Club pilots who have outgrown fixed-pitch models want a small electric helicopter with collective pitch that they can build, adjust and repair themselves. We need a 400-class radio-controlled helicopter kit, complete with drive and control electronics. The pilot adds main blades, canopy and battery.

It flies outdoors in dry weather from short grass and stands on skids. If the motor or battery gives out, the main rotor must run on freely and the pilot must keep yaw control down to the ground. The radio has six channels, and the only electronic stabiliser is a yaw gyro of 23 x 23 x 21 mm. The machine must still hold its attitude well enough to be flown by hand.

Spares must be common types:
- Micro servos: body 22 x 11 mm, ear holes 28 mm apart.
- Motor: 28 mm diameter, two M3 holes 19 mm apart, 3.17 mm shaft.
- Main blades: 20 g each, root up to 6.5 mm thick, reaching up to 8 mm round a 2 mm bolt hole.

With the main blades off, the machine travels in a box with its rotors left free to turn and tilt.

| Target or limit | Value |
|---|---|
| Kits a year | 1,000 |
| Supply and motor power | 11.1 V, 220 W |
| Main rotor | 650 mm across, 2,800 rpm |
| Pull of one main blade, at 3,000 rpm | 350 N |
| Collective pitch of the main blades | at least 10° each way |
| Tail blade pitch | at least 20° each way |
| Battery carried | 160 g |
| Mass without battery, blades and canopy | 380 g |
| Inside of transport box | 750 x 400 x 300 mm |

## Design

**What the rotor asks of the rest**

At 2,800 rpm, 220 W is 0.75 N m at the mast (220 / 293 rad/s). That is the peak; I take 0.4 N m as continuous. The tail rotor must hold the peak torque. The main disc has a radius of 325 mm and I choose a tail rotor of 56 mm radius, so the tail shaft must stand more than 381 mm behind the mast. It stands at 414.6 mm, and the tail then has to push 0.75 / 0.415 = 1.8 N.

**Two flat decks and one gear stage**

Motor, mast and layshaft are all upright, the outer two 41.2 and 26.5 mm from the mast. Between two upright side plates, each would need bearing blocks across the gap. With flat decks, the motor bolts straight to a plate and the bearings sit in plates or a turned tower. Two posts with 3 mm spigots dowel both decks and the layshaft plate together, which sets the tail gears' mesh.

A 3,200 rpm/V motor runs at 35,500 rpm unloaded on 11.1 V. A 14-tooth pinion on a 150-tooth gear (10.7 to 1) needs 30,000 rpm, which leaves room for load. Two stages would allow a smaller gear but add a shaft, two bearings and a mesh. The single gear, 76 mm across, hangs under the lower deck. Its tooth force is 0.75 / 0.0375 = 20 N, about 21 MPa of bending in a 4 mm acetal face (20 / (4 x 0.5 x 0.47)).

A roller clutch rated at 1.76 N m joins gear and mast. The tail's gear is bolted to the mast above it, so a free-running rotor still drives the tail.

**Getting power to the tail**

A separate tail motor would need power from a run-down battery, just when yaw control is needed. A 3 mm steel shaft over the 388 mm span would whirl at about 2,400 rpm. The tail turns at 2,800 x 88/18 = 13,700 rpm, so that shaft would need bearings along the boom, and bevel gears as well. A 3 mm MXL belt with a quarter twist needs neither.

The boom is an 11 x 10 mm carbon tube. Tail thrust bends it with 1.8 N x 320 mm at the rear clamp, or 14 MPa. The edge of the lock screw's hole may see three times that. Two 2 mm carbon braces steady it.

**A flybar that rises with the collective**

With no electronic help in roll and pitch, the head needs a flybar. Each mixing arm has its pivot 6 mm from the swashplate's link and 19 mm from the flybar's. If the flybar stayed at one height, 4 mm of swashplate lift would raise the pivot only 3.04 mm. On the grip's 20 mm arm that is 8.7°, too little. So the flybar floats: two long links lift it on a brass slider, the pivot rises the full 4 mm, and the blades reach 11.5°. No separate washout is needed.

The price is that mast and links cross the feathering axis. The spindle has a 4.4 mm window for them.

**Holding the blades**

One spindle of 42CrMo4 carries both grips, so their pulls cancel inside it. Each grip has two 4 x 8 mm radial bearings, 7.7 mm apart, and a thrust bearing between them. The 350 N ends in an M2.5 screw at 103 MPa (350 / 3.39 mm²). The M2 blade bolt is in double shear at 56 MPa. The head bolt carries peak torque into the mast at 60 MPa (0.75 N m across 4 mm, on 3.14 mm²).

The tail grips repeat this on 3 mm journals. I estimate 145 N a blade at 14,700 rpm, which puts 70 MPa in an M2 end screw.

**What the servos must move**

Three servos lift the swashplate at 120° on 9 mm horns. Each gives 0.10 N m continuous, or 11 N. With an assumed 32 mm chord, a 20 g blade tries to flatten with 0.033 N m at 11.5° and 3,000 rpm, so both blades load the swashplate with 3.3 N. Air loads come on top and need flight tests.

The horns reach 6.4 mm each way. Full collective uses 4 mm of that and leaves about 6.6° of swashplate tilt in the worst direction; the full 12° every way is there only nearer mid collective.

The tail servo gives 0.08 N m on a 6 mm horn. A bellcrank of 16.5 and 11.5 mm turns that into 19 N at the pitch slider. With a dry sleeve the servo needs an estimated 0.06 to 0.07 N m in all, so the margin is small, and the force at the slider must be measured before release.

**Materials and processes for 1,000 kits**

- Decks and strut plates are carbon laminate, routed and then reamed for the dowelled posts. 7075 would cost less but weigh about 15 g more. A trial must show that reamed holes in carbon keep the posts in place.
- Keel, nose tray, slant plate, fin and stabiliser are lightly loaded, so they are routed from 1.5 mm phenolic laminate.
- Brackets are profiles in 6061 sheet with tapped edges, so nothing is bent. Clamps and head parts are milled or turned, with inside corners left round for the cutter.
- Acetal gears, eyes, paddles and tail blades are moulded: 24 eyes a machine is 24,000 a year. The two large gears are gated through a skin across the bore, which is then drilled and reamed.

**Electronics and leads**

Bearings, belt, clutch, motor, servos, gyro, receiver, backup battery and a 30 A controller are bought. 220 W at 11.1 V is 20 A. The controller sits on the right nose plate and feeds the receiver, which is taped inside the right strut plate. Leads run down beside the lower deck to keyed plugs. The gyro's gain lead is left unplugged, so the gain stays at its default. Loose, it would hang down to the skid, so it runs forward under a tie on the left servo, and its plug is taped to the left nose plate. There is no fuse; the controller limits the current.

If the flight battery fails outright, the controller's 5 V goes with it. A backup battery inside the left strut plate then feeds the receiver through its free gain socket. Four stalled servos, gyro and receiver draw 2.4 + 0.07 = 2.47 A. Coming down from 100 m at an assumed 5 m/s takes 20 s; I allow a minute, which needs 41 mAh (2.47 x 60 / 3.6). The backup holds 120 mAh, gives 3 A and weighs about 13 g. The pilot must charge it and switch it on before flying.

**Order of assembly and service**

Nose, posts and motor go on the lower deck, then the mast comes up through it with the main gear. The boom, layshaft and slack belt follow, and then the upper deck with its servos. The keel finds its place on the mast's foot before it is screwed down. Skids, swashplate, head and flybar come next. The tail case is drawn back up to 1.5 mm to tension the belt and pinched by the fin's upper screw; retensioning takes that one screw, and then the tail pushrod is set again. Tail pitch parts and electronics finish the job.

**Check against the brief**

- 1,000 kits a year: met by these processes; not costed.
- 11.1 V and 220 W: met by the motor's rating.
- 650 mm rotor: met, with 33 mm between the discs in plan.
- 2,800 rpm: not shown yet. The ratio leaves 5,500 motor rpm for load (35,500 - 30,000); speed under load to be tested.
- 350 N blade pull: to be proved by a pull test of the whole grip and spindle; the stresses above leave margin in bolt (class 12.9, about 620 MPa in shear) and end screw (at least 500 MPa even in class 8.8).
- Main collective 10°: met, 11.5° each way.
- Tail pitch 20°: met, about 26° each way (3 mm on a 6.8 mm horn). The tail links clear the grips by an estimated 0.35 mm, to be checked on the first build.
- Free-running rotor with yaw control: provided for, not yet proved. With a stopped motor or a run-down battery, the controller cuts the motor first and still feeds the servos. If the battery fails outright, the backup's 120 mAh cover the 41 mAh of a minute's descent. Its changeover under load and yaw hold at peak torque are to be tested. For the 1.8 N needed at peak torque, the two 14 mm wide tail blades need a mean lift coefficient of about 1, near or past stall, so longer or wider ones must be worked out first.
- Spares: met, with servo holes 28 mm and motor holes 19 mm apart.
- Blade root: 8.4 mm is free behind the bolt, but the 6.5 mm fork has no play for a 6.5 mm root and must be cut slightly wider.
- Battery of 160 g: strapped to the nose tray; balance to be tested.
- Mass of 380 g: missed. The estimate is 434 g with all leads, even with carbon plates; 13 g of it is the backup battery. Will the buyer accept the 54 g?
- Transport box: met. With flybar and tail blades at their worst, the machine needs about 642 x 342 x 245 mm.
- Short grass: met up to 27 mm, the height of the fin's foot; the tail blades stay 37 mm up.
- Flown by hand: not shown; the flybar's hold in roll and pitch must be proved in the air.

No kit may be released before larger tail blades have been worked out, the force at the tail's pitch slider has been measured, the backup battery and the carbon plates have been tried, and the buyer has accepted the excess weight.

design.py (build123d, millimetres) builds the pieces and their assembly, and ends with product, the parts list, where each made piece names the folder of its shop programs. Its other words: bodies: what moves as one, the first standing still; joins: how the copies of a body hold; joints: a tree, each at 0 in the pose drawn; loops: pins that close a linkage; couples: gears, screws, belts and cables; cables: drawn only; order: each copy with the way it comes from, and how far; show: about six seconds of the product at work; yearly: how many are made in a year; spec: the ratings, loads, sizes and flows of such a product; drives: what moves each axis; tools: tool points with their payload; balances: it walks, flies, swims or balances. Part 1 of 4:

FILE: design.py
"""Class collective-pitch helicopter: two flat decks, floating flybar, belt-driven tail."""

from contextlib import contextmanager
from math import acos, asin, cos, degrees, pi, radians, sin, sqrt, tan

from build123d import *


# The mast stands at x = y = 0, the tail lies toward +x, and the machine's left side is -y.
# Main blades, canopy and battery are not fitted.
X, Y, Z = Vector(1, 0, 0), Vector(0, 1, 0), Vector(0, 0, 1)
SIDES = (-1, 1)

# Threads (ISO 261) and their clearance holes (ISO 273)
M1_6, M2, M2_5, M3 = 1.6, 2, 2.5, 3
PITCH = {M1_6: 0.35, M2: 0.4, M2_5: 0.45, M3: 0.5}
CLEAR = {M1_6: 1.8, M2: 2.2, M3: 3.2}
CROSS_HOLE = 1.7  # close clearance for the M1.6 bolt of the flybar tower
BOLTS = {"Gear bolt": (12, 8), "Head bolt": (16, 12), "Blade bolt": (18, 12)}  # M2: length and plain shank
SINK_D = 3.2  # countersink for ISO 7046 M1.6
SAW_SLIT, CORNER = 0.5, 1.05  # the slit of a clamp, and the radius of a milled inside corner
LEAD_IN, SMALL_LEAD_IN, PLAY, SLIP = 0.3, 0.2, 0.05, 0.03
SHANK_HOLE = M2 + SLIP  # reamed for the plain shanks of the gear, head and blade bolts
RING_FIT, PRESS, BOND = 0.01, 0.02, 0.03  # interference of a ball bearing and of other press fits; the gap for retaining compound

# Ball bearings: bore, outside, width, flange diameter
BEARINGS = {"MR74": (4, 7, 2.5, 0), "MF74": (4, 7, 2.5, 8.2), "MR84": (4, 8, 3, 0), "MF84": (4, 8, 3, 9.2), "MR63": (3, 6, 2.5, 0), "MF63": (3, 6, 2.5, 7.2), "682": (2, 5, 1.5, 0), "6700": (10, 15, 4, 0)}
THRUSTS = {"F4-8M": (4, 8, 3.5), "F3-6M": (3, 6, 2.8)}  # thrust ball bearings: bore, outside, width
FLANGE_T, SHIM_T, THIN_SHIM_T, RACE_T, END_FLOAT = 0.6, 0.5, 0.2, 0.9, 0.2
WASHERS = {M2: (5, 2.2, 0.3), M2_5: (6, 2.7, 0.5)}  # ISO 7089: outside, bore, thickness
SEAT = {size: outside - RING_FIT for size, (_, outside, _, _) in BEARINGS.items()}  # pressed in metal, with a flange or lip behind the ring
BONDED = {size: outside + BOND for size, (_, outside, _, _) in BEARINGS.items()}  # in thin plate, where no ram reaches, or where the ring is pushed both ways

# Chassis
PLATE_T = 1.5
DECK_Z, UPPER_Z = 81, 100.5  # undersides
DECK_TOP, UPPER_TOP = DECK_Z + PLATE_T, UPPER_Z + PLATE_T
DECK_HALF = 15
POST_D, POST_L, POST_THREAD, CANOPY_THREAD = 4.5, 16, 5.5, 3.5
KEEL_Z = DECK_Z - POST_L - PLATE_T
KEEL_POSTS = [(44.5, 0), (59, 0)]
LAY_POSTS = [(28.5, -8), (28.5, 8)]
SPIGOT_D, SPIGOT_L, LAY_POST_THREAD = 3, 1.3, 8.5  # the layshaft posts dowel both decks and the layshaft plate together
LAY_PLATE_T = UPPER_Z - DECK_TOP - POST_L
TOWER_D, TOWER_TOP, TOWER_EAR_T, TOWER_SCREW_Y = 9.5, 118.5, 2.5, 7.5
GUIDE_X, GUIDE_T, GUIDE_W, GUIDE_H, GUIDE_FOOT, GUIDE_SCREW_Y = -20, 3.5, 6, 46.4, 3.5, 6
GUIDE_SLOT, GUIDE_SLOT_L, GUIDE_BRIDGE = 2.1, 20, 0.7  # the slot is closed at both ends

# Nose
NOSE_T, NOSE_Y = 4, 13  # brackets and pillars: thickness and middle plane
TRAY_FRONT, TRAY_BACK, TRAY_HOLES, TRAY_HOLE_D = -114, -57.5, (-103, -89.5), 9.5
FRONT_FOOT_X, BACK_FOOT_X, PILLAR_FOOT_X, FOOT_T = -77.5, -60, -24, 2.5
SLANT_AT, SLANT, SLANT_L, SLANT_SCREWS = (-82, 93.3), 35, 26.5, (7.5, 21.5)
BRACKET_SCREWS = [(-63.7, 88.7), (-63.7, 98.3)]
PILLAR_SCREWS = [(-27.5, 86.5), (-27.5, 97.5)]
NOSE_PLATE_T, CANOPY_AT = 1.2, (-38.3, 116.8)

# Gears: module 0.5, 20 degrees
MODULE, BACKLASH = 0.5, 0.06
MAIN_TEETH, PINION_TEETH, PINION_SHIFT, TAIL_TEETH, LAY_TEETH = 150, 14, 0.3, 88, 18
MAIN_GEAR_Z, MAIN_GEAR_W, PINION_W = 72.5, 4, 6
MAIN_RIM_R, TAIL_RIM_R, SPOKE_W = 35, 19.3, 2
TAIL_GEAR_Z, TAIL_GEAR_W, TAIL_GEAR_BOLT = 83, 2.8, 6.2
LAY_PINION_W, LAY_FLAT = 3.7, 0.3
HUB_SCREWS = [(10 * cos(radians(a)), 10 * sin(radians(a))) for a in range(0, 360, 90)]
SLEEVE_D, CLUTCH_D, CLUTCH_L = 6, 10, 12  # drawn-cup roller clutch HF0612, 1.76 N m
GEAR_BORE, GEAR_FLANGE_D, GEAR_FLANGE_T, GEAR_HUB_LOW, GEAR_HUB_TOP, TAIL_GEAR_HUB_D = 13, 24, 2, -6, 7.2, 9
MOTOR_X = -41.2  # the motor and its pinion
MOTOR_D, MOTOR_L, MOTOR_SHAFT, MOTOR_HOLES = 27.8, 26, 3.17, 19  # 28 mm outrunner face: two M3 at 19
LAY_X = MODULE * (TAIL_TEETH + LAY_TEETH) / 2
SHAFT_D, LAY_PASS_D = 3, 5
PULLEY_TEETH, PULLEY_D, PULLEY_W, PULLEY_FLANGE_D = 12, 7.25, 4, 9.5  # MXL, pitch 2.032
PULLEY_BELOW, PULLEY_ABOVE, PULLEY_SCREW = 5.9, 2.9, -3.8
BELT_TEETH, BELT_PITCH, BELT_W, BELT_T = 394, 2.032, 3, 0.6

# Mast and head
MAST_D, MAST_BOTTOM, MAST_TOP = 4, 61.5, 179
MAST_WALL = 1  # a hollow shaft
COLLAR_D, COLLAR_L = 8, 4
SWASH_Z = 138
SWASH_OUTER_R, SWASH_INNER_R, SWASH_ARM_W = 20.5, 12, 4
HEAD_Z, HUB_HALF_W, HUB_WAIST, HUB_HALF_L, HUB_H, LINK_SLOT_Y = 162, 9.5, 6.5, 17.5, 14, 10.3
HUB_CORE_X, HUB_CORE_Y, HUB_CORE_D = 6.9, 12.3, 3  # lightening holes in its underside
SPINDLE_D, BARREL_D, BARREL_HALF, WINDOW_W, WINDOW_HALF, SPINDLE_THREAD = 4, 7.5, 14.6, 4.4, 13.4, 6.5
DAMPER_D, DAMPER_CORD, DAMPER_ROOM, HUB_BORE, FLAP = 5, 2, 2.4, 8.5, 2  # O-rings 5 x 2, squeezed an eighth; degrees of teeter
DAMPER_WASHER_D, DAMPER_NOSE_D = 7.2, 5.2
GRIP_W, GRIP_H, GRIP_END, BLADE_BOLT_R, BLADE_ROOT_T, GRIP_WEB, GRIP_WEB_BORE = 15, 12.5, 43.5, 39, 6.5, 1, 6
GRIP_PINCH, GRIP_ROUND, PITCH_ARM_H = (5.7, -21.5), 3, 4.5
MIXER_R, MIXER_T, MIXER_IN, MIXER_OUT, MIXER_SPARE, MIXER_PINCH, MIXER_SLIT_Y = 20, 3, 6, 19, 25, 5.6, -1.75
MIXER_H, MIXER_EYE_R = 3, 3.4
FLY_TOWER_D, FLY_TOWER_Z, FLY_TOWER_H, FLY_TOWER_BOLT, FLY_TOWER_SEAT, FLY_TOWER_FLOOR = 12, 173.5, 27, 3, 4.2, 6
SLIDER_D, SLIDER_L, FLY_BALL_D = 9, 10, 6.5
FLYBAR_Z, FLYBAR_D, FLY_LINK_R, FLY_STUD_R = 189, 2, 38.5, 9
WEIGHT_R, WEIGHT_D, WEIGHT_L = 103, 8, 10
PADDLE_ROOT, PADDLE_TIP, PADDLE_THREAD = WEIGHT_R + WEIGHT_L / 2, 170, 8
PADDLE_LEAD, PADDLE_TRAIL = 10, 18
TONGUE_L, TONGUE_W, TONGUE_T = 2, 5.6, 3.6  # it keys the paddle to its weight
AZIMUTH, TEETER, TAIL_AZIMUTH, TAIL_FOLD = -4.8, 2.2, 31, 12

# Ball links: 4 mm balls, M2
BALL_D, BALL_STAND, BALL_CROWN, NECK_D, STUD_THREAD, STUD_RELIEF, RECESS_DEPTH = 4, 3, 1.3, 2.6, 2.5, 1.5, 1.2
HORN_THREAD, HORN_T = 3.5, 1.5  # a stud in a servo horn has a nut behind it
SOCKET_AF, SOCKET_DEPTH, SOCKET_PILOT = 1.52, 1.5, 2.2
EYE_D, EYE_T, SHANK_D, SHORT_EYE, LONG_EYE, EYE_THREAD, EYE_MOUTH = 7, 1.6, 3.8, 11, 15.4, 4.8, 3.75
ROD_THREAD = 6
RODS = {"Link stud": 10, "Flybar rod": 33.5, "Side pushrod": 20.5, "Rear pushrod": 13, "Tail pushrod": 14}

# Micro servos: 22 x 11, holes 28 apart
SERVO_L, SERVO_W, SERVO_DEPTH, TAIL_SERVO_DEPTH, SERVO_HOLES, SERVO_OFFSET = 22, 11, 21, 16, 28, 5.5
EAR_FRONT, EAR_BACK, HORN_FACE, HORN_R, TAIL_HORN_R = 3.5, 5, 8.5, 9, 6
SIDE_SERVO_Y, SIDE_SERVO_Z, FRAME_T, FRAME_SCREWS = 26, 104.5, 4, (5, 10)
FRAME_WINDOW, FRAME_RIBS, FRAME_RIB_PITCH = (11.4, 24), 23, 1.2  # the window passes the case with its lead
FRAME_X = EAR_BACK + FRAME_T / 2
REAR_SERVO, MOUNT_T, MOUNT_SCREWS = Vector(33.5, 5, 113.8), 4, (44, 66)
MOUNT_Y = REAR_SERVO.Y + EAR_FRONT - MOUNT_T / 2
TAIL_SERVO = Vector(378, -14, 92.5)
TAIL_HORN_SET = 15  # at neutral the servo's horn points this far forward, for equal pitch both ways

# Boom
BOOM_Z, BOOM_D, BOOM_WALL, BOOM_FRONT, BOOM_L = 93, 11, 0.5, 47.5, 360
BOOM_BORE, BOOM_BACK = BOOM_D + SLIP, BOOM_FRONT + BOOM_L
BOOM_CLAMPS, BOOM_CLAMP_T, CLAMP_SCREW_Y, CLAMP_LEG, CLAMP_PINCH, LOCK_BOSS = (51, 76.3, 92.7), 4, 8.5, 6, -6.8, 7.9
RING_D, RING_T, RING_LUG, RING_PINCH, RING_FOOT = 14, 4, 3, 8.9, 11
BRACE_X, BRACE_BOSS, BRACE_D, BRACE_L, BRACE_BORE, BRACE_SOCKET = 283, 8.3, 2, 200, 2.1, 9.5
STAB_X, STAB_SCREW_X, STAB_Z = 353, 342, 101.3

# Landing gear; s runs up the splayed strut from the skid's axis
SKID_Y, SKID_Z, SKID_D, SKID_WALL, SKID_FRONT, SKID_BACK, SKID_END_D = 48, 4, 5, 0.5, -56, 67, 8
TIP_SOCKET, CAP_SOCKET = 9, 6.5
SPLAY, STRUT_T, STRUT_PLATE_T, SKID_LUG, SKID_CLAMP_T = 20, 2.5, 1.2, 2.4, 4
SKID_CLAMPS, SKID_SCREW_S, SKID_SLIT_X, SKID_LUG_END = (-3.5, 14.8), 6.5, 0.35, 8.8
LAP_SCREWS, LAP_S = (27.3, 47.7), 52.2
BLOCKS, BLOCK_S, BLOCK_T, BLOCK_DEPTH, BLOCK_SCREW_Y = (47.5, 71), 73.7, 4, 7, 17

# Tail; y runs along the tail shaft, u along a blade
TAIL_X = round(LAY_X + (BELT_TEETH - PULLEY_TEETH) * BELT_PITCH / 2, 1)
BELT_SLACK = 1.5  # the tail case is pushed this far forward to lay the belt, then drawn back and pinched
CASE_FRONT, CASE_LEFT, CASE_RIGHT, CASE_BOTTOM = -15, -8.5, 7, -7.5
FIN_SCREWS = [(-8.3, 8.3), (-8.3, -3.5)]
SLIDER_Y, YOKE_Y, TAIL_HUB_Y, TAIL_SHAFT_END = 12.4, 21, 30, 33  # the tail rotor's pitch works
CRANK_ARM, CRANK_REACH, CRANK_T, CRANK_EYE, RING_BOSS = 16.5, 11.5, 3, BALL_D + SLIP, 6.5
CRANK_LUG_END = SLIDER_Y + 2.3  # the bellcrank's lug ends short of the turning links
TAIL_HUB_D, TAIL_HUB_HALF, TAIL_HUB_THREAD, TAIL_GRIP_D, TAIL_HORN, TAIL_HORN_FACE = 6.5, 2.9, 4.5, 8.5, 6.8, 7.5
TAIL_WEB, TAIL_WEB_BORE = 0.8, 4.5
TAIL_BOLT_U, TAIL_ROOT_T, TAIL_TIP, TAIL_LEAD, TAIL_TRAIL = 18, 2.5, 56, 6, 8
TAIL_ROOT_W = 8  # the root spans the grip's bore and lies on both its cheeks
BUSH_D, BUSH_L, TAIL_LINK_T = 2.5, 1.7, 1.5
TAIL_LINK_EYE, TAIL_LINK_WAIST = 4.4, 3  # the waist passes the grip's barrel at full pitch

# Electronics
GYRO_X, GYRO_W, GYRO_H, GYRO_LEDGE, TAPE_T = 84.8, 23, 21, 6, 1
PLUG_L, PAIR_L, PLUG_T, LEAD_D, POWER_D = 14, 32, 3, 1.1, 2.8
PLUG_W, SOCKET_L, SOCKET_REACH, SOCKET_WALL = 8.4, 14, 9, 0.6  # an extension lead's socket, over the left servo's plug
SLIM_PLUG_W, SLIM_PLUG_T, PLUG_REACH, BULLET_D, BULLET_L, BULLET_PITCH = 7.8, 2.3, 6, 2, 6, 3.6  # receiver plugs, and the motor's bullet plugs
TIE_W, TIE_T, TIE_X = 2.5, 0.8, 12.5
ESC_SIZE, RECEIVER_SIZE, BATTERY_PLUG = (40, 19, 7), (28, 15, 9), (14, 12.8, 7.7)
BACKUP_SIZE = (32, 14, 12)

UP_FROM_0 = (Align.CENTER, Align.CENTER, Align.MIN)
DOWN_FROM_0 = (Align.CENTER, Align.CENTER, Align.MAX)


# ---------------------------------------------------------------- features

def outline(*corners):
    """A flat face through corners (x, y) or (x, y, radius)."""
    with BuildSketch() as face:
        Polygon(*[c[:2] for c in corners], align=None)
        for x, y, radius in (c for c in corners if len(c) > 2):
            fillet(face.vertices().sort_by_distance((x, y, 0))[0], radius)
    return face.sketch


def both_sides(*half):
    """An outline that is symmetric about the x axis."""
    return outline(*half, *[(c[0], -c[1], *c[2:]) for c in reversed(half)])


def lathe_section(*corners):
    """Corners (radius, z), to be revolved about z."""
    return Plane.XZ * outline(*corners)


def hollows(sketch):
    """The inside corners of a sketch's outer edge, which a cutter leaves round."""
    face, found = sketch.face(), []
    for corner in face.outer_wire().vertices():
        round_it = [Vector(corner) + Vector(0.05, 0).rotate(Axis.Z, a) for a in range(7, 360, 15)]
        if sum(face.is_inside(p) for p in round_it) > 13:
            found.append(corner)
    return found


def hole(at, into, d, depth):
    with Locations(Plane(at, z_dir=into)):
        Cylinder(d / 2, depth, align=UP_FROM_0, mode=Mode.SUBTRACT)


def lead_in(at, into, d, size=LEAD_IN):
    """The chamfer at a bore's mouth."""
    with Locations(Plane(at, z_dir=into)):
        Cone(d / 2 + size, d / 2 - size, 2 * size, align=UP_FROM_0, mode=Mode.SUBTRACT)


def lead_ins(d, low, high, size=LEAD_IN):
    """At both ends of a bore along z."""
    lead_in((0, 0, low), Z, d, size)
    lead_in((0, 0, high), -Z, d, size)


def drilled(at, into, d, depth):
    """A blind hole that ends in the drill's point."""
    hole(at, into, d, depth)
    with Locations(Plane(Vector(at) + Vector(into) * depth, z_dir=into)):
        Cone(d / 2, 0, d / 2 / tan(radians(59)), align=UP_FROM_0, mode=Mode.SUBTRACT)


def tapped(at, into, size, depth):
    """A blind thread, with two pitches of core hole under it."""
    hole(at, into, size, depth)
    drilled(at, into, size - PITCH[size], depth + 2 * PITCH[size])


def countersunk(at, into):
    hole(at, into, CLEAR[M1_6], PLATE_T)
    with Locations(Plane(at, z_dir=into)):
        Cone(SINK_D / 2, 0, SINK_D / 2, align=UP_FROM_0, mode=Mode.SUBTRACT)


def holes_at(points, d):
    with Locations(*points):
        Circle(d / 2, mode=Mode.SUBTRACT)


def windows(*corners):
    """Round-cornered openings, each from (x0, y0) to (x1, y1)."""
    for x0, y0, x1, y1 in corners:
        with Locations(((x0 + x1) / 2, (y0 + y1) / 2)):
            RectangleRounded(x1 - x0, y1 - y0, 2.5, mode=Mode.SUBTRACT)


def pairs(xs, y):
    return [(x, side * y) for x in xs for side in SIDES]


def polar(r, angle):
    return Vector(r * cos(radians(angle)), r * sin(radians(angle)))


def gear_face(teeth, shift=0, rim=0):
    """Involute spur teeth; one is centred on +x. rim is the inner radius of a toothed ring."""
    pitch_r, pressure = MODULE * teeth / 2, radians(20)
    base, tip, root = pitch_r * cos(pressure), pitch_r + MODULE * (1 + shift), pitch_r - MODULE * (1.25 - shift)
    half_tooth = (MODULE * (pi / 2 + 2 * shift * tan(pressure)) - BACKLASH) / 2 / pitch_r + tan(pressure) - pressure
    low = max(base, root)
    flank = [(r, degrees(half_tooth - tan(acos(base / r)) + acos(base / r))) for r in (low, (low + tip) / 2, tip)]
    edges, step = [], 360 / teeth
    for k in range(teeth):
        rising = [polar(r, k * step - a) for r, a in flank]
        falling = [polar(r, k * step + a) for r, a in reversed(flank)]
        gap = [falling[-1], polar(low, (k + 1) * step - flank[0][1])]
        if low > root:
            gap[1:1] = [polar(root, k * step + flank[0][1]), polar(root, (k + 1) * step - flank[0][1])]
        edges += [Edge.make_three_point_arc(*rising), Edge.make_line(rising[-1], falling[0]), Edge.make_three_point_arc(*falling)]
        edges += [Edge.make_line(a, b) for a, b in zip(gap, gap[1:])]
    return Face(Wire(edges), [Wire.make_circle(rim)] if rim else [])


def aerofoil(lead, trail, thick, edge):
    """A symmetric section across x, thickest on the axis, with its nose toward +y."""
    with BuildSketch(Plane.YZ) as section:
        with BuildLine():
            TangentArc((0, thick / 2), (lead, edge / 2), tangent=(1, 0))
            TangentArc((0, thick / 2), (-trail, edge / 2), tangent=(-1, 0))
            TangentArc((0, -thick / 2), (lead, -edge / 2), tangent=(1, 0))
            TangentArc((0, -thick / 2), (-trail, -edge / 2), tangent=(-1, 0))
            Line((lead, edge / 2), (lead, -edge / 2))
            Line((-trail, edge / 2), (-trail, -edge / 2))
        make_face()
    return section.sketch


def on_slant(along, above=0):
    """A point (x, z) on the nose's slope."""
    p = Vector(SLANT_AT) + polar(along, SLANT) + polar(above, SLANT + 90)
    return p.X, p.Y


def on_strut(s, out):
    """A point (distance from the middle plane, z), s up the strut and out from its plane."""
    p = Vector(SKID_Y, SKID_Z) + polar(s, 90 + SPLAY) + polar(out, SPLAY)
    return p.X, p.Y


# ---------------------------------------------------------------- plates, tubes and rods

def make_lower_deck():
    with BuildPart() as deck:
        with BuildSketch():
            add(both_sides((-66, DECK_HALF, 1), (36, DECK_HALF, 6), (42, 21, 2), (52, 21, 2), (56, 16.5, 3), (62, 16.5, 3), (66, 21, 2), (76, 21, 2), (80, 12, 3), (96, 12, 2)))
            holes_at([(LAY_X, 0)], BONDED["MF63"])
            with Locations((MOTOR_X, 0)):  # slots set the mesh
                SlotOverall(10.5, 9, mode=Mode.SUBTRACT)
            with Locations(*pairs([MOTOR_X], MOTOR_HOLES / 2)):
                SlotOverall(4.7, CLEAR[M3], mode=Mode.SUBTRACT)
            holes_at(pairs([BACK_FOOT_X, PILLAR_FOOT_X], NOSE_Y) + pairs(BOOM_CLAMPS, CLAMP_SCREW_Y), CLEAR[M1_6])
            holes_at(KEEL_POSTS + pairs(BLOCKS, BLOCK_SCREW_Y), CLEAR[M2])
            holes_at(LAY_POSTS, SPIGOT_D + SLIP)
            windows((33, -3, 40, 3))
            windows((-63.5, -10, -49, 10), (-11, -7, 15, 7), (63, -5, 73, 5), (80, -6.5, 89.5, 6.5))
        extrude(amount=PLATE_T)
        lead_in((LAY_X, 0, PLATE_T), -Z, BONDED["MF63"])
    return deck.part


GUIDE_SCREWS, CLAMP_PAN_SCREW, CLAMP_FLAT_SCREWS = pairs([GUIDE_X], GUIDE_SCREW_Y), (BOOM_CLAMPS[0], -CLAMP_SCREW_Y), pairs(BOOM_CLAMPS[1:], CLAMP_SCREW_Y)


def make_upper_deck():
    with BuildPart() as deck:
        with BuildSketch():
            add(both_sides((-26.5, DECK_HALF, 1), (-21, DECK_HALF, 1), (-18, 8, 3), (-6, 8, 3), (0, 13, 3), (32, 13, 6), (40, 11.5, 6), (98.5, 11.5, 2)))
            holes_at([(0, 0)], TOWER_D + SLIP)
            holes_at([(LAY_X, 0)], LAY_PASS_D)
            holes_at(LAY_POSTS, SPIGOT_D + SLIP)
            windows((11, -6, 21, 6), (34, -8, 47.5, 3), (54.5, -8, 72.5, 3), (80, -7, 89.5, 7))
            holes_at([*pairs([PILLAR_FOOT_X], NOSE_Y), CLAMP_PAN_SCREW], CLEAR[M1_6])
            holes_at([*GUIDE_SCREWS, *pairs([0], TOWER_SCREW_Y), *[(x, MOUNT_Y) for x in MOUNT_SCREWS]], CLEAR[M2])
            holes_at([p for y in FRAME_SCREWS for p in pairs([FRAME_X], y)], CLEAR[M2])
        extrude(amount=PLATE_T)
        for x, y in CLAMP_FLAT_SCREWS:  # flush under the gyro
            countersunk((x, y, PLATE_T), -Z)
    return deck.part


def make_keel():
    with BuildPart() as keel:
        with BuildSketch():
            add(both_sides((-8, 7.5, 7), (20, 7.5, 20), (63.5, 4.5, 3.5)))
            holes_at([(0, 0)], BONDED["MF84"])
            holes_at(KEEL_POSTS, CLEAR[M2])
        extrude(amount=PLATE_T)
    return keel.part


def make_nose_tray():
    with BuildPart() as tray:
        with BuildSketch():
            add(both_sides((TRAY_FRONT, DECK_HALF, 2.5), (TRAY_BACK, DECK_HALF, 1)))
            holes_at([(x, 0) for x in TRAY_HOLES], TRAY_HOLE_D)
            holes_at(pairs([FRONT_FOOT_X, BACK_FOOT_X], NOSE_Y), CLEAR[M1_6])
        extrude(amount=PLATE_T)
    return tray.part


def make_slant_plate():
    with BuildPart() as plate:
        with BuildSketch():
            add(both_sides((0, DECK_HALF, 1), (SLANT_L, DECK_HALF, 1)))
            holes_at(pairs(SLANT_SCREWS, NOSE_Y), CLEAR[M1_6])
        extrude(amount=PLATE_T)
    return plate.part


def make_strut_plate():
    with BuildPart() as plate:
        with BuildSketch():
            add(outline((21.7, 49.3, 0.5), (54.6, 49.3, 1), (74.4, 69, 2), (74.4, 78.7, 2), (36, 78.7, 3), (34.5, 69, 6)))
            holes_at([(x, LAP_S) for x in LAP_SCREWS] + [(x, BLOCK_S) for x in BLOCKS], CLEAR[M2])
        extrude(amount=STRUT_PLATE_T / 2, both=True)
    return plate.part


def make_fin():
    """About the tail shaft; the hooked foot guards the tail rotor."""
    with BuildPart() as fin:
        with BuildSketch():
            add(outline((-10.8, 9.2, 4), (-11.8, -3, 8), (10, -65.6, 3), (22.6, -65.6, 2), (22.6, -61.4, 2), (13.8, -61.4, 2), (-0.8, 1, 12),
                        (14.8, 26.1, 5), (24.4, 26.1, 1.9), (24.4, 30.1, 1.9), (12, 30.1, 6)))
            holes_at(FIN_SCREWS, CLEAR[M2])
        extrude(amount=PLATE_T)
    return fin.part


def make_stabiliser():
    with BuildPart() as plate:
        with BuildSketch():
            add(outline((-15, -3.5, 3), (22, -4.5, 10), (43, 3, 3), (47, 14, 1.5), (20, 7, 20), (-15, 3.5, 3)))  # its plan
            holes_at([(STAB_SCREW_X - STAB_X, 0)], CLEAR[M2])
        extrude(amount=PLATE_T)
        countersunk((0, 0, PLATE_T), -Z)
    return plate.part


def tube(d, bore, length):
    with BuildPart() as piece:
        with BuildSketch():
            Circle(d / 2)
            if bore:
                Circle(bore / 2, mode=Mode.SUBTRACT)
        extrude(amount=length)
    return piece.part


# ---------------------------------------------------------------- chassis

def make_nose_plate():
    """The left one, drawn in x and z."""
    with BuildPart() as plate:
        with BuildSketch():
            add(outline((-66.6, 100.6, 3), (-66.2, 85.3, 2.5), (-30.6, 85.3, 1), (-29.5, 83.2, 1.5), (-24.4, 83.2, 2.8), (-24.4, 99.5, 4), (-37.2, 122, 3.3)))
            add(outline((-60.4, 100.8, 1.1), (-27.9, 100.8, 1.5), (-37.4, 116, 3)), mode=Mode.SUBTRACT)
            add(outline((-60.5, 98.9, 1.3), (-60.5, 86.2, 1.3), (-44.6, 92.5, 1.2)), mode=Mode.SUBTRACT)
            add(outline((-31, 98.9, 1.3), (-47.4, 92.5, 1.2), (-31, 86.2, 1.3)), mode=Mode.SUBTRACT)
        extrude(amount=NOSE_PLATE_T)
        for x, z in BRACKET_SCREWS + PILLAR_SCREWS:
            countersunk((x, z, NOSE_PLATE_T), -Z)
        countersunk((*CANOPY_AT, 0), Z)
    return plate.part


def make_right_nose_plate():
    with BuildPart() as plate:
        add(mirror(make_nose_plate(), Plane.XY, mode=Mode.PRIVATE))
    return plate.part


def make_slant_bracket():
    """Drawn in x and z: the front foot stands on the tray, the back one on the deck."""
    front, back = SLANT_AT[0], -61.7
    with BuildPart() as bracket:
        with BuildSketch():
            add(outline((front, DECK_Z), (FRONT_FOOT_X + 2, DECK_Z), (FRONT_FOOT_X + 2, DECK_Z + FOOT_T), (-79.5, DECK_Z + FOOT_T, 0.8), (-79.5, 92, 1.5),
                        (-72.5, 96.6, 4), (-66, 93.5, 4), (-66, DECK_TOP), (BACK_FOOT_X + 2, DECK_TOP), (BACK_FOOT_X + 2, DECK_TOP + FOOT_T), (back, DECK_TOP + FOOT_T, 0.8),
                        (back, 103, 2), on_slant(SLANT_L - 1, -2.5), on_slant(SLANT_L - 1), SLANT_AT))
            holes_at(BRACKET_SCREWS, M1_6)
        extrude(amount=NOSE_T / 2, both=True)
        hole((FRONT_FOOT_X, DECK_Z, 0), Y, M1_6, FOOT_T + 0.5)
        hole((BACK_FOOT_X, DECK_TOP, 0), Y, M1_6, FOOT_T + 0.5)
        for along, depth in zip(SLANT_SCREWS, (3.2, 6.5)):
            hole((*on_slant(along), 0), polar(1, SLANT - 90), M1_6, depth)
    return bracket.part


def make_deck_pillar():
    """Drawn in x and z: it joins the decks, and carries the back of a nose plate."""
    front, web, back = -29.5, -25.7, PILLAR_FOOT_X + 2
    with BuildPart() as pillar:
        with BuildSketch():
            add(outline((front, DECK_TOP), (back, DECK_TOP), (back, DECK_TOP + FOOT_T), (web, DECK_TOP + FOOT_T, 0.8), (web, UPPER_Z - FOOT_T, 0.8),
                        (back, UPPER_Z - FOOT_T), (back, UPPER_Z), (front, UPPER_Z)))
            holes_at(PILLAR_SCREWS, M1_6)
        extrude(amount=NOSE_T / 2, both=True)
        hole((PILLAR_FOOT_X, DECK_TOP, 0), Y, M1_6, FOOT_T + 0.5)
        hole((PILLAR_FOOT_X, UPPER_Z, 0), -Y, M1_6, FOOT_T + 0.5)
    return pillar.part


def make_canopy_post():
    with BuildPart() as post:
        revolve(lathe_section((0, 0), (2.5, 0), (2.5, 9.6), (2.1, 10), (1.4, 10), (1.4, 13.4), (0.8, 14), (0, 14)), Axis.Z)
        tapped((0, 0, 0), Z, M1_6, CANOPY_THREAD)
    return post.part


def make_post():
    with BuildPart() as post:
        Cylinder(POST_D / 2, POST_L, align=UP_FROM_0)
        chamfer(post.edges().filter_by(GeomType.CIRCLE), 0.2)
        tapped((0, 0, 0), Z, M2, POST_THREAD)
        tapped((0, 0, POST_L), -Z, M2, POST_THREAD)
    return post.part


def make_layshaft_post():
    """Its spigots stand in reamed holes, and so set the tail gears' mesh."""
    low, high, r, spigot = -SPIGOT_L, POST_L + LAY_PLATE_T + SPIGOT_L, POST_D / 2, SPIGOT_D / 2
    with BuildPart() as post:
        revolve(lathe_section((0, low), (spigot, low), (spigot, 0), (r, 0), (r, POST_L), (spigot, POST_L), (spigot, high), (0, high)), Axis.Z)
        ends = post.edges().filter_by(GeomType.CIRCLE).sort_by(Axis.Z)
        chamfer([ends[0], ends[-1]], SMALL_LEAD_IN)
        tapped((0, 0, low), Z, M2, POST_THREAD)
        tapped((0, 0, high), -Z, M2, LAY_POST_THREAD)
    return post.part


def make_tower():
    """It rises through the upper deck, and holds a flanged mast bearing at each end."""
    top = TOWER_TOP - UPPER_Z
    with BuildPart() as tower:
        Cylinder(TOWER_D / 2, top, align=UP_FROM_0)
        chamfer(tower.edges().sort_by(Axis.Z)[-1], LEAD_IN)
        with BuildSketch():  # its ears
            SlotOverall(2 * TOWER_SCREW_Y + 5.5, TOWER_D, rotation=90)
            holes_at(pairs([0], TOWER_SCREW_Y), M2)
        extrude(amount=-TOWER_EAR_T)
        hole((0, 0, top), -Z, SEAT["MF74"], top + TOWER_EAR_T)
        lead_ins(SEAT["MF74"], -TOWER_EAR_T, top)
    return tower.part


def make_layshaft_plate():
    with BuildPart() as plate:
        with BuildSketch():
            add(both_sides((-5.5, 4, 2), (-1, 11.5, 2), (5, 11.5, 2), (12.5, 3, 2)))
            holes_at([(0, 0)], SEAT["MF63"])
            holes_at([(x - LAY_X, y) for x, y in LAY_POSTS], SPIGOT_D + SLIP)
        extrude(amount=LAY_PLATE_T)
        lead_in((0, 0, 0), Z, SEAT["MF63"])
    return plate.part


def make_swash_guide():
    """Drawn in y and z. Two screws in its foot keep it from turning."""
    stem, foot = GUIDE_W / 2, GUIDE_SCREW_Y + 2.2
    with BuildPart() as guide:
        with BuildSketch():
            add(outline((-foot, 0), (foot, 0), (foot, GUIDE_FOOT), (stem, GUIDE_FOOT, CORNER), (stem, GUIDE_H, 2), (-stem, GUIDE_H, 2), (-stem, GUIDE_FOOT, CORNER), (-foot, GUIDE_FOOT)))
            with Locations((0, GUIDE_H - GUIDE_BRIDGE - GUIDE_SLOT_L / 2)):
                SlotOverall(GUIDE_SLOT_L, GUIDE_SLOT, rotation=90, mode=Mode.SUBTRACT)
        extrude(amount=GUIDE_T / 2, both=True)
        for side in SIDES:
            hole((side * GUIDE_SCREW_Y, 0, 0), Y, M2, GUIDE_FOOT)
    return guide.part


def make_servo_frame():
    """Drawn in y and z: a window for a side servo, on an arm under the upper deck. It is open toward the tail drive gear, and ribbed outside."""
    y, z, wide, long, outside = SIDE_SERVO_Y, SIDE_SERVO_Z - SERVO_OFFSET, FRAME_WINDOW[0] / 2, FRAME_WINDOW[1] / 2, SIDE_SERVO_Y + 7.7
    with BuildPart() as frame:
        with BuildSketch():
            add(outline((2.7, UPPER_Z - 4), (y - wide, UPPER_Z - 4, 1.5), (y - wide, z + long, 1.1), (y + wide, z + long, 1.1), (y + wide, z - long, 1.1), (y - 3.4, z - long, 0.5),
                        (y - 3.4, z - 16.3, 1), (outside, z - 16.3, 2), (outside, z + 16.3, 2), (y - 8, z + 16.3, 2), (y - 8, UPPER_Z, 1.5), (2.7, UPPER_Z)))
            with Locations((outside + 0.3, z)), GridLocations(0, FRAME_RIB_PITCH, 1, FRAME_RIBS):
                Circle(0.5, mode=Mode.SUBTRACT)
            holes_at([(y, z + side * SERVO_HOLES / 2) for side in SIDES], M2)
        extrude(amount=FRAME_T / 2, both=True)
        for screw_y in FRAME_SCREWS:
            hole((screw_y, UPPER_Z, 0), -Y, M2, 4)
    return frame.part


def make_rear_servo_mount():
    """Drawn in x and z: two uprights on a bar, whose front is raised over a deck screw."""
    middle, bar, top = REAR_SERVO.X + SERVO_OFFSET, UPPER_TOP + 5, REAR_SERVO.Z + 6.5
    near, far = SERVO_L / 2 + 0.3, SERVO_HOLES / 2 + 2.7
    with BuildPart() as mount:
        with BuildSketch():
            add(outline((37, UPPER_TOP), (71.5, UPPER_TOP), (71.5, bar - 1.5, 0.5), (middle + far, bar, 2), (middle + far, top, 1), (middle + near, top, 1), (middle + near, bar, 1.1),
                        (middle - near, bar, 1.1), (middle - near, top - 3.5, 1), (middle - far, top - 3.5, 1), (middle - far, UPPER_TOP + 2.2, 1), (34, UPPER_TOP + 2.2, 2)))
            holes_at([(middle + side * SERVO_HOLES / 2, REAR_SERVO.Z) for side in SIDES], M2)
        extrude(amount=MOUNT_T / 2, both=True)
        for x in MOUNT_SCREWS:
            hole((x, UPPER_TOP, 0), Y, M2, 5)
    return mount.part


# ---------------------------------------------------------------- clamps, drawn across the tube that they grip

def boom_clamp(locked):
    top, bottom, reach = UPPER_Z - BOOM_Z, DECK_TOP - BOOM_Z, CLAMP_SCREW_Y + 2.2
    with BuildPart() as clamp:
        with BuildSketch() as section:
            Circle(7.2)
            for half, low, high in ((CLAMP_LEG, bottom, top), (reach, top - 2, top), (reach, bottom, bottom + 1.5)):
                add(outline((-half, low), (half, low), (half, high), (-half, high)))
            if locked:
                add(outline((-LOCK_BOSS, -2.2), (0, -2.2), (0, 2.2), (-LOCK_BOSS, 2.2)))
            fillet(hollows(section.sketch_local), CORNER)
            Circle(BOOM_BORE / 2, mode=Mode.SUBTRACT)
            Rectangle(SAW_SLIT, -bottom, align=(Align.CENTER, Align.MAX), mode=Mode.SUBTRACT)
        extrude(amount=BOOM_CLAMP_T / 2, both=True)
        lead_in((0, 0, BOOM_CLAMP_T / 2), -Z, BOOM_BORE)
        for side in SIDES:
            hole((side * CLAMP_SCREW_Y, top, 0), -Y, M1_6, 2)
            hole((side * CLAMP_SCREW_Y, bottom, 0), Y, M1_6, 1.5)
        hole((-CLAMP_LEG, CLAMP_PINCH, 0), X, CLEAR[M1_6], CLAMP_LEG)
        hole((0, CLAMP_PINCH, 0), X, M1_6, CLAMP_LEG)
        if locked:
            hole((-LOCK_BOSS, 0, 0), X, M2, 4)
    return clamp.part


def make_boom_clamp():
    return boom_clamp(False)


def make_rear_boom_clamp():
    return boom_clamp(True)


def ring_section(extra):
    """A slit ring for the boom, with its pinch lugs toward -y."""
    with BuildSketch() as section:
        Circle(RING_D / 2)
        add(outline((-RING_LUG, 0), (-RING_LUG, -RING_FOOT, 0.8), (RING_LUG, -RING_FOOT, 0.8), (RING_LUG, 0)))
        add(extra)
        fillet(hollows(section.sketch_local), CORNER)
        Circle(BOOM_BORE / 2, mode=Mode.SUBTRACT)
        Rectangle(SAW_SLIT, 12, align=(Align.CENTER, Align.MAX), mode=Mode.SUBTRACT)
    return section.sketch


def ring_holes():
    lead_in((0, 0, RING_T / 2), -Z, BOOM_BORE)
    hole((-RING_LUG, -RING_PINCH, 0), X, CLEAR[M2], RING_LUG)
    hole((0, -RING_PINCH, 0), X, M2, RING_LUG)


def make_brace_clamp():
    with BuildPart() as clamp:
        extrude(ring_section(both_sides((-BRACE_BOSS, 2.2), (BRACE_BOSS, 2.2))), RING_T / 2, both=True)
        ring_holes()
        for side in SIDES:
            hole((side * BRACE_BOSS, 0, 0), -side * X, M2, 4)
    return clamp.part


def make_stabiliser_clamp():
    top, tongue = STAB_Z - BOOM_Z, STAB_X - STAB_SCREW_X
    with BuildPart() as clamp:
        extrude(ring_section(outline((-2.5, 0), (2.5, 0), (2.5, top), (-2.5, top))), RING_T / 2, both=True)
        extrude(outline((-2.5, top - FOOT_T), (2.5, top - FOOT_T), (2.5, top), (-2.5, top)), -tongue - 2.5)
        ring_holes()
        hole((0, top, 0), -Y, M1_6, 3)
        hole((0, top, -tongue), -Y, M2, 3)
    return clamp.part


def make_servo_clamp():
    """Its arm, opposite the pinch lugs, carries one ear of the tail servo."""
    seat, reach = TAIL_SERVO.Z + EAR_FRONT - BOOM_Z, -TAIL_SERVO.Y
    with BuildPart() as clamp:
        extrude(ring_section(outline((seat - 3, 0), (seat, 0), (seat, reach + 2.8, 0.8), (seat - 3, reach + 2.8, 0.8))), RING_T / 2, both=True)
        ring_holes()
        hole((seat, reach, 0), -X, M2, 3)
    return clamp.part


# ---------------------------------------------------------------- landing gear

def make_strut():
    with BuildPart() as strut:
        with BuildSketch():
            add(outline((-6.9, 4.1, 2), (19.3, 4.1, 1.8), (19.3, 7.8, 1.8), (14.9, 9.6, 1.6), (60.4, 55.1, 0.8), (25.7, 55.1, 1), (-6.9, 7.8, 3)))
            add(outline((-1.6, 7.8, 3), (7.8, 7.8, 5), (46.5, 46.5, 3), (25.1, 46.5, 4)), mode=Mode.SUBTRACT)
            holes_at([(x, SKID_SCREW_S) for x in SKID_CLAMPS], CLEAR[M2])
            holes_at([(x, LAP_S) for x in LAP_SCREWS], M2)
        extrude(amount=STRUT_T / 2, both=True)
    return strut.part


def make_strut_block():
    """Drawn in y and z: it hangs under the deck, and gives the strut its splay."""
    face, back, low = SKID_LUG + STRUT_T, SKID_LUG + STRUT_T - BLOCK_DEPTH, BLOCK_S - 3.2
    up_to = lambda z, out: on_strut((z - on_strut(0, out)[1]) / cos(radians(SPLAY)), out)
    with BuildPart() as block:
        with BuildSketch():
            add(outline((BLOCK_SCREW_Y - 3, DECK_Z), (BLOCK_SCREW_Y - 3, DECK_Z - 3.5), (*up_to(DECK_Z - 3.5, back), 1.1), (*on_strut(low, back), 0.8), (*on_strut(low, face), 0.8), up_to(DECK_Z, face)))
        extrude(amount=BLOCK_T / 2, both=True)
        hole((BLOCK_SCREW_Y, DECK_Z, 0), -Y, M2, 4)
        hole((*on_strut(BLOCK_S, face), 0), polar(-1, SPLAY), M2, BLOCK_DEPTH)
    return block.part


def make_skid_clamp():
    """+x points out toward the strut, +y up along it."""
    with BuildPart() as clamp:
        with BuildSketch() as section:
            Circle(3.7)
            add(outline((-SKID_LUG, 0), (SKID_LUG, 0), (SKID_LUG, SKID_LUG_END, 0.5), (-SKID_LUG, SKID_LUG_END, 0.5)))
            fillet(hollows(section.sketch_local), CORNER)
            Circle(SKID_D / 2, mode=Mode.SUBTRACT)
            with Locations((SKID_SLIT_X, 0)):
                Rectangle(SAW_SLIT, 10, align=(Align.CENTER, Align.MIN), mode=Mode.SUBTRACT)
        extrude(amount=SKID_CLAMP_T / 2, both=True)
        hole((SKID_LUG, SKID_SCREW_S, 0), -X, CLEAR[M2], SKID_LUG)
        hole((0, SKID_SCREW_S, 0), -X, M2, SKID_LUG)
    return clamp.part


TIP_BEND_R, TIP_BEND, TIP_HOLLOW, TIP_HOLLOW_D = 36, 26, 2.5, 4
TIP_END = Vector(0, TIP_BEND_R) + polar(TIP_BEND_R, TIP_BEND - 90)


def make_skid_tip():
    """The socket opens toward -x; the tip curls up toward +y."""
    with BuildPart() as tip:
        with BuildSketch(Plane.YZ) as section:
            Circle(SKID_END_D / 2)
        revolve(axis=Axis((0, TIP_BEND_R, 0), Z), revolution_arc=TIP_BEND)
        extrude(section.sketch, -TIP_SOCKET)
        hole((0, 0, 0), -X, SKID_D, TIP_SOCKET)
        hole(TIP_END - X * TIP_HOLLOW, X, TIP_HOLLOW_D, 2 * TIP_HOLLOW)
    return tip.part


def make_skid_cap():
    with BuildPart() as cap:
        revolve(lathe_section((SKID_D / 2, -CAP_SOCKET), (SKID_END_D / 2, -CAP_SOCKET), (SKID_END_D / 2, 2, 0.6), (0, 2), (0, 0), (SKID_D / 2, 0)), Axis.Z)
    return cap.part


# ---------------------------------------------------------------- drive

def spokes(count, corners, width):
    """Ribs of that section (radius, z), evenly round the axis, the first half a step from +x."""
    for k in range(count):
        extrude(Plane.XZ.rotated((0, 0, 360 * (k + 0.5) / count)) * outline(*corners), width / 2, both=True)


def make_main_gear():
    with BuildPart() as gear:
        revolve(lathe_section((0, 0), (GEAR_FLANGE_D / 2, 0), (GEAR_FLANGE_D / 2, 2), (8.2, 2), (8, 7), (0, 7)), Axis.Z)
        spokes(8, [(7.5, 0), (MAIN_RIM_R + 0.5, 0), (MAIN_RIM_R + 0.5, 2.8), (7.5, 6.4)], SPOKE_W)
        hole((0, 0, 0), Z, GEAR_BORE, 7)
        for x, y in HUB_SCREWS:
            hole((x, y, 0), Z, CLEAR[M1_6], 2)
            hole((x, y, 2), Z, 3.4, 5)
        extrude(gear_face(MAIN_TEETH, rim=MAIN_RIM_R), MAIN_GEAR_W, clean=False)
    return gear.part


def make_gear_hub():
    spigot, flange = (GEAR_BORE - PLAY) / 2, GEAR_FLANGE_D / 2
    with BuildPart() as hub:
        revolve(lathe_section((0, GEAR_HUB_LOW), (spigot - LEAD_IN, GEAR_HUB_LOW), (spigot, GEAR_HUB_LOW + LEAD_IN), (spigot, -GEAR_FLANGE_T), (flange, -GEAR_FLANGE_T), (flange, 0), (spigot, 0),
                              (spigot, GEAR_HUB_TOP - LEAD_IN), (spigot - LEAD_IN, GEAR_HUB_TOP), (0, GEAR_HUB_TOP)), Axis.Z)
        hole((0, 0, GEAR_HUB_LOW), Z, SLEEVE_D + SLIP, GEAR_HUB_TOP - GEAR_HUB_LOW)
        hole((0, 0, GEAR_HUB_LOW), Z, CLUTCH_D - PRESS, CLUTCH_L)
        for x, y in HUB_SCREWS:
            hole((x, y, 0), -Z, M1_6, GEAR_FLANGE_T)
    return hub.part


TOWER_ENDS = (UPPER_Z - TOWER_EAR_T - FLANGE_T, TOWER_TOP + FLANGE_T)
SLEEVE_BOLT = TAIL_GEAR_Z + TAIL_GEAR_BOLT - MAIN_GEAR_Z - GEAR_HUB_LOW
SLEEVE_L, SLEEVE_FLANGE_D, SLEEVE_FLANGE_T, SLEEVE_NOSE, SLEEVE_HOLE = TOWER_ENDS[0] - MAIN_GEAR_Z - GEAR_HUB_LOW, 8.5, 0.6, 0.5, M2 + PLAY


def make_clutch_sleeve():
    """The clutch's race. The gear hub rests on its flange, at z = 0; one bolt pins it and the tail drive gear to the mast.
    Its top bears on the inner ring of the tower's lower bearing, and carries the rotor's lift."""
    r, flange = SLEEVE_D / 2, SLEEVE_FLANGE_D / 2
    with BuildPart() as sleeve:
        revolve(lathe_section((0, -SLEEVE_FLANGE_T), (flange, -SLEEVE_FLANGE_T), (flange, 0), (r, 0), (r, SLEEVE_L - SLEEVE_NOSE), (r - SLEEVE_NOSE, SLEEVE_L), (0, SLEEVE_L)), Axis.Z)
        hole((0, 0, SLEEVE_L), -Z, MAST_D + SLIP, SLEEVE_L + SLEEVE_FLANGE_T)
        hole((0, -r, SLEEVE_BOLT), Y, SLEEVE_HOLE, SLEEVE_D)
    return sleeve.part


def make_motor_pinion():
    with BuildPart() as pinion:
        extrude(gear_face(PINION_TEETH, PINION_SHIFT), PINION_W)
        hole((0, 0, 0), Z, MOTOR_SHAFT - PRESS, PINION_W)
    return pinion.part


def make_tail_drive_gear():
    """Its hub reaches down through the deck to the main gear's, and takes a cross bolt above, between two flat pads."""
    low, r = MAIN_GEAR_Z + GEAR_HUB_TOP + 0.2 - TAIL_GEAR_Z, TAIL_GEAR_HUB_D / 2
    with BuildPart() as gear:
        revolve(lathe_section((0, low), (r - 0.1, low), (r, 0), (r, TAIL_GEAR_W), (r - 0.1, TAIL_GEAR_BOLT + 2.5), (0, TAIL_GEAR_BOLT + 2.5)), Axis.Z)
        with BuildSketch():
            Rectangle(4.8, TAIL_GEAR_HUB_D + 0.2)
        extrude(amount=TAIL_GEAR_BOLT + 2.5, taper=1)
        spokes(6, [(3.5, 0), (TAIL_RIM_R + 0.5, 0), (TAIL_RIM_R + 0.5, 2), (3.5, 2.6)], SPOKE_W)
        hole((0, 0, low), Z, SLEEVE_D + SLIP, 15)
        hole((0, -r - 1, TAIL_GEAR_BOLT), Y, SHANK_HOLE, 2 * r + 2)
        extrude(gear_face(TAIL_TEETH, rim=TAIL_RIM_R), TAIL_GEAR_W, clean=False)
    return gear.part


def make_layshaft_pinion():
    """Its nose bears on a bearing's inner ring."""
    with BuildPart() as pinion:
        with BuildSketch() as bore:
            Circle((SHAFT_D + PLAY) / 2)
            with Locations((SHAFT_D - LAY_FLAT + PLAY / 2, 0)):
                Rectangle(SHAFT_D, SHAFT_D, mode=Mode.SUBTRACT)
        extrude(gear_face(LAY_TEETH), LAY_PINION_W)
        Cylinder(2, LEAD_IN, align=DOWN_FROM_0)
        extrude(bore.sketch, LAY_PINION_W, both=True, mode=Mode.SUBTRACT)
        lead_in((0, 0, -LEAD_IN), Z, SHAFT_D + PLAY, SMALL_LEAD_IN)
    return pinion.part


LAY_LOW = DECK_TOP + FLANGE_T - BEARINGS["MF63"][2] - BOOM_Z
LAY_UPPER = UPPER_Z - LAY_PLATE_T - FLANGE_T - BOOM_Z
LAY_TOP, LAY_FLAT_START = LAY_UPPER + 3, -PULLEY_BELOW - LAY_PINION_W - LEAD_IN

def make_layshaft():
    """z = 0 is the belt's middle; the flat keys the pinion and takes the pulley's set screw."""
    with BuildPart() as shaft:
        with Locations((0, 0, LAY_LOW)):
            Cylinder(SHAFT_D / 2, LAY_TOP - LAY_LOW, align=UP_FROM_0)
        chamfer(shaft.edges().filter_by(GeomType.CIRCLE), 0.2)
        with Locations((SHAFT_D / 2 - LAY_FLAT, 0, LAY_FLAT_START)):
            Box(1, SHAFT_D, LAY_TOP - LAY_LOW, align=(Align.MIN, Align.CENTER, Align.MIN), mode=Mode.SUBTRACT)
    return shaft.part


PULLEY_BORE = SHAFT_D + RING_FIT
GROOVE_D, GROOVE_R = 1.3, 3.6  # for MXL teeth, 1.14 wide and 0.51 high


def make_pulley():
    """The grooves run out through the thin flange"""
    half, flange = PULLEY_W / 2, PULLEY_FLANGE_D / 2
    with BuildPart() as pulley:
        revolve(lathe_section((0, -PULLEY_BELOW), (2, -PULLEY_BELOW), (2, LEAD_IN - PULLEY_BELOW), (flange, LEAD_IN - PULLEY_BELOW), (flange, -half), (PULLEY_D / 2, -half), (PULLEY_D / 2, half),
                              (flange, half), (flange, PULLEY_ABOVE - LEAD_IN), (2, PULLEY_ABOVE - LEAD_IN), (2, PULLEY_ABOVE), (0, PULLEY_ABOVE)), Axis.Z)
        with BuildSketch(Plane.XY.offset(-half)):
            with PolarLocations(GROOVE_R, PULLEY_TEETH):
                Circle(GROOVE_D / 2)
        extrude(amount=PULLEY_W + 1, mode=Mode.SUBTRACT)
        hole((0, 0, PULLEY_ABOVE), -Z, PULLEY_BORE, PULLEY_ABOVE + PULLEY_BELOW)
        lead_ins(PULLEY_BORE, -PULLEY_BELOW, PULLEY_ABOVE, SMALL_LEAD_IN)
        hole((flange, 0, PULLEY_SCREW), -X, M2, flange)
    return pulley.part


MAST_BOLTS = [(TAIL_GEAR_Z + TAIL_GEAR_BOLT, Y, SHANK_HOLE), (HEAD_Z, X, SHANK_HOLE), (FLY_TOWER_Z + FLY_TOWER_BOLT, Y, CROSS_HOLE)]


def make_mast():
    with BuildPart() as mast:
        Cylinder(MAST_D / 2, MAST_TOP - MAST_BOTTOM, align=UP_FROM_0)
        chamfer(mast.edges().filter_by(GeomType.CIRCLE), LEAD_IN)
        hole((0, 0, 0), Z, MAST_D - 2 * MAST_WALL, MAST_TOP - MAST_BOTTOM)
        for z, way, d in MAST_BOLTS:
            hole(Z * (z - MAST_BOTTOM) - way * MAST_D / 2, way, d, MAST_D)
    return mast.part


def make_mast_collar():
    """The nose at z = 0 bears on a bearing's inner ring."""
    with BuildPart() as collar:
        revolve(lathe_section((MAST_D / 2, 0), (2.5, 0), (2.5, LEAD_IN), (COLLAR_D / 2, LEAD_IN), (COLLAR_D / 2, COLLAR_L), (MAST_D / 2, COLLAR_L)), Axis.Z)
        hole((COLLAR_D / 2, 0, (COLLAR_L + LEAD_IN) / 2), -X, M2, COLLAR_D)
    return collar.part


# ---------------------------------------------------------------- swashplate and head

SWASH_BEARING_Z, BUSH_SEAT_D, BUSH_SEAT_W, BUSH_BALL_D, BUSH_BALL_W = -8, 12, 3, 8, 5  # spherical plain bearing, ISO 12240-1 series E
SWASH_BALLS, GUIDE_PIN_L = (0, 120, 240), 10


def make_swash_outer_ring():
    """About the swashplate's centre: three arms for the pushrods, and one toward -x for the guide pin."""
    rim, seat = SWASH_OUTER_R - BALL_STAND, BONDED["6700"]
    with BuildPart() as ring:
        revolve(lathe_section((6.8, -9), (9, -9), (9, -6.6), (9.3, -6.6), (9.3, -6.2), (14, -6.2), (rim, -2.4), (rim, 2.2), (rim - 2.5, 2.2), (rim - 2.5, -2.2), (13, -4.4), (seat / 2, -4.4),
                              (seat / 2, SWASH_BEARING_Z), (6.8, SWASH_BEARING_Z)), Axis.Z)
        with BuildSketch(Plane.XY.offset(-9)) as star:
            Circle(9.3)
            for angle in (*SWASH_BALLS, 180):
                Rectangle(rim + 1, SWASH_ARM_W, rotation=angle, align=(Align.MIN, Align.CENTER))
            fillet(hollows(star.sketch_local), 1.6)
        extrude(amount=12, mode=Mode.INTERSECT)
        for angle in (*SWASH_BALLS, 180):
            hole(polar(rim, angle), polar(-1, angle), M2, 3)
    return ring.part


def make_swash_inner_ring():
    lug, (bore, _, width, _) = SWASH_INNER_R - BALL_STAND, BEARINGS["6700"]
    shoulder, journal, seat, body = SWASH_BEARING_Z + width, (bore - BOND) / 2, (BUSH_SEAT_D + BOND) / 2, 7.2
    with BuildPart() as ring:
        revolve(lathe_section((4.3, SWASH_BEARING_Z), (journal - 0.2, SWASH_BEARING_Z), (journal, SWASH_BEARING_Z + 0.2), (journal, shoulder), (5.8, shoulder), (5.8, -3.6), (body, -2.2), (body, 2.2),
                              (seat, 2.2), (seat, -BUSH_SEAT_W / 2), (4.8, -BUSH_SEAT_W / 2), (4.3, -3)), Axis.Z)
        with BuildSketch(Plane.XY.offset(-2.2)) as cross:
            Circle(body)
            Rectangle(2 * lug, SWASH_ARM_W)
            Rectangle(SWASH_ARM_W, 2 * lug)
            fillet(hollows(cross.sketch_local), CORNER)
            Circle(body - 0.5, mode=Mode.SUBTRACT)
        extrude(amount=4.4)
        for angle in range(0, 360, 90):
            hole(polar(lug, angle), polar(-1, angle), M2, 4)
    return ring.part


def make_rotor_hub():
    """The spindle lies along y. The long links pass through two slots, which drive the swashplate; the waist clears the pitch links."""
    side_line = [(HUB_WAIST, 8, 3.2), (HUB_HALF_W, 11, 1.5), (HUB_HALF_W, 13.5, 1.5), (5.8, HUB_HALF_L, 1)]
    with BuildPart() as hub:
        with BuildSketch():
            add(both_sides(*[(-x, y, r) for x, y, r in side_line], *reversed(side_line)))
            Circle(MAST_D / 2, mode=Mode.SUBTRACT)
            with Locations(*pairs([0], LINK_SLOT_Y)):
                SlotOverall(5.2, M2 + 0.1, rotation=90, mode=Mode.SUBTRACT)
        extrude(amount=HUB_H / 2, both=True)
        with BuildSketch():  # room for the link eyes
            with Locations(*pairs([0], LINK_SLOT_Y)):
                RectangleRounded(5.6, 7, 1.6)
        extrude(amount=-HUB_H / 2, mode=Mode.SUBTRACT)
        hole((0, -HUB_HALF_L, 0), Y, HUB_BORE, 2 * HUB_HALF_L)
        for side in SIDES:
            lead_in((0, side * HUB_HALF_L, 0), -side * Y, HUB_BORE)
        lead_in((0, 0, -HUB_H / 2), Z, MAST_D)
        hole((-HUB_WAIST, 0, 0), X, SHANK_HOLE, 2 * HUB_WAIST)
        for x, y in pairs([-HUB_CORE_X, HUB_CORE_X], HUB_CORE_Y):
            drilled((x, y, -HUB_H / 2), Z, HUB_CORE_D, HUB_H - 2)
    return hub.part


# Outward along the spindle: damper, its washer, end float, radial bearing, the grip's web, thrust bearing, shim, radial bearing, washer, screw
SHOULDER_AT = BARREL_HALF + DAMPER_ROOM
GRIP_START = SHOULDER_AT + SHIM_T + LEAD_IN + END_FLOAT
GRIP_WEB_AT = GRIP_START + BEARINGS["MR84"][2]
THRUST_AT = GRIP_WEB_AT + GRIP_WEB
OUTBOARD_AT = THRUST_AT + THRUSTS["F4-8M"][2] + THIN_SHIM_T
SPINDLE_HALF = OUTBOARD_AT + BEARINGS["MR84"][2]
FORK_AT, GRIP_BORE, PITCH_ARM_END = SPINDLE_HALF + 0.3, BEARINGS["MR84"][1] + PLAY, BALL_STAND + MIXER_T + SHIM_T


def make_spindle():
    """One feathering shaft for both grips, so that their pulls cancel in it. The mast and the long links pass through its window;
    it teeters on the head bolt, between two rubber dampers."""
    r, seat, barrel = SPINDLE_D / 2, DAMPER_D / 2, BARREL_D / 2
    half = [(barrel, BARREL_HALF), (seat, BARREL_HALF, 0.5), (seat, SHOULDER_AT), (r, SHOULDER_AT, LEAD_IN), (r, SPINDLE_HALF - SMALL_LEAD_IN), (r - SMALL_LEAD_IN, SPINDLE_HALF), (0, SPINDLE_HALF)]
    with BuildPart() as spindle:
        revolve(lathe_section(*half, *[(c[0], -c[1], *c[2:]) for c in reversed(half)]), Axis.Z)
        with BuildSketch(Plane.XZ):
            SlotOverall(2 * WINDOW_HALF, WINDOW_W, rotation=90)
        extrude(amount=BARREL_D, both=True, mode=Mode.SUBTRACT)
        hole((-barrel, 0, 0), X, SHANK_HOLE, BARREL_D)
        for side in SIDES:
            tapped((0, 0, side * SPINDLE_HALF), -side * Z, M2_5, SPINDLE_THREAD)
    return spindle.part


def make_damper_washer():
    """It keeps the damper in the hub; its nose faces a bearing's inner ring."""
    with BuildPart() as washer:
        Cylinder(DAMPER_WASHER_D / 2, SHIM_T, align=UP_FROM_0)
        Cylinder(DAMPER_NOSE_D / 2, SHIM_T + LEAD_IN, align=UP_FROM_0)
        hole((0, 0, 0), Z, SPINDLE_D + PLAY, 1)
        lead_in((0, 0, 0), Z, SPINDLE_D + PLAY)
    return washer.part
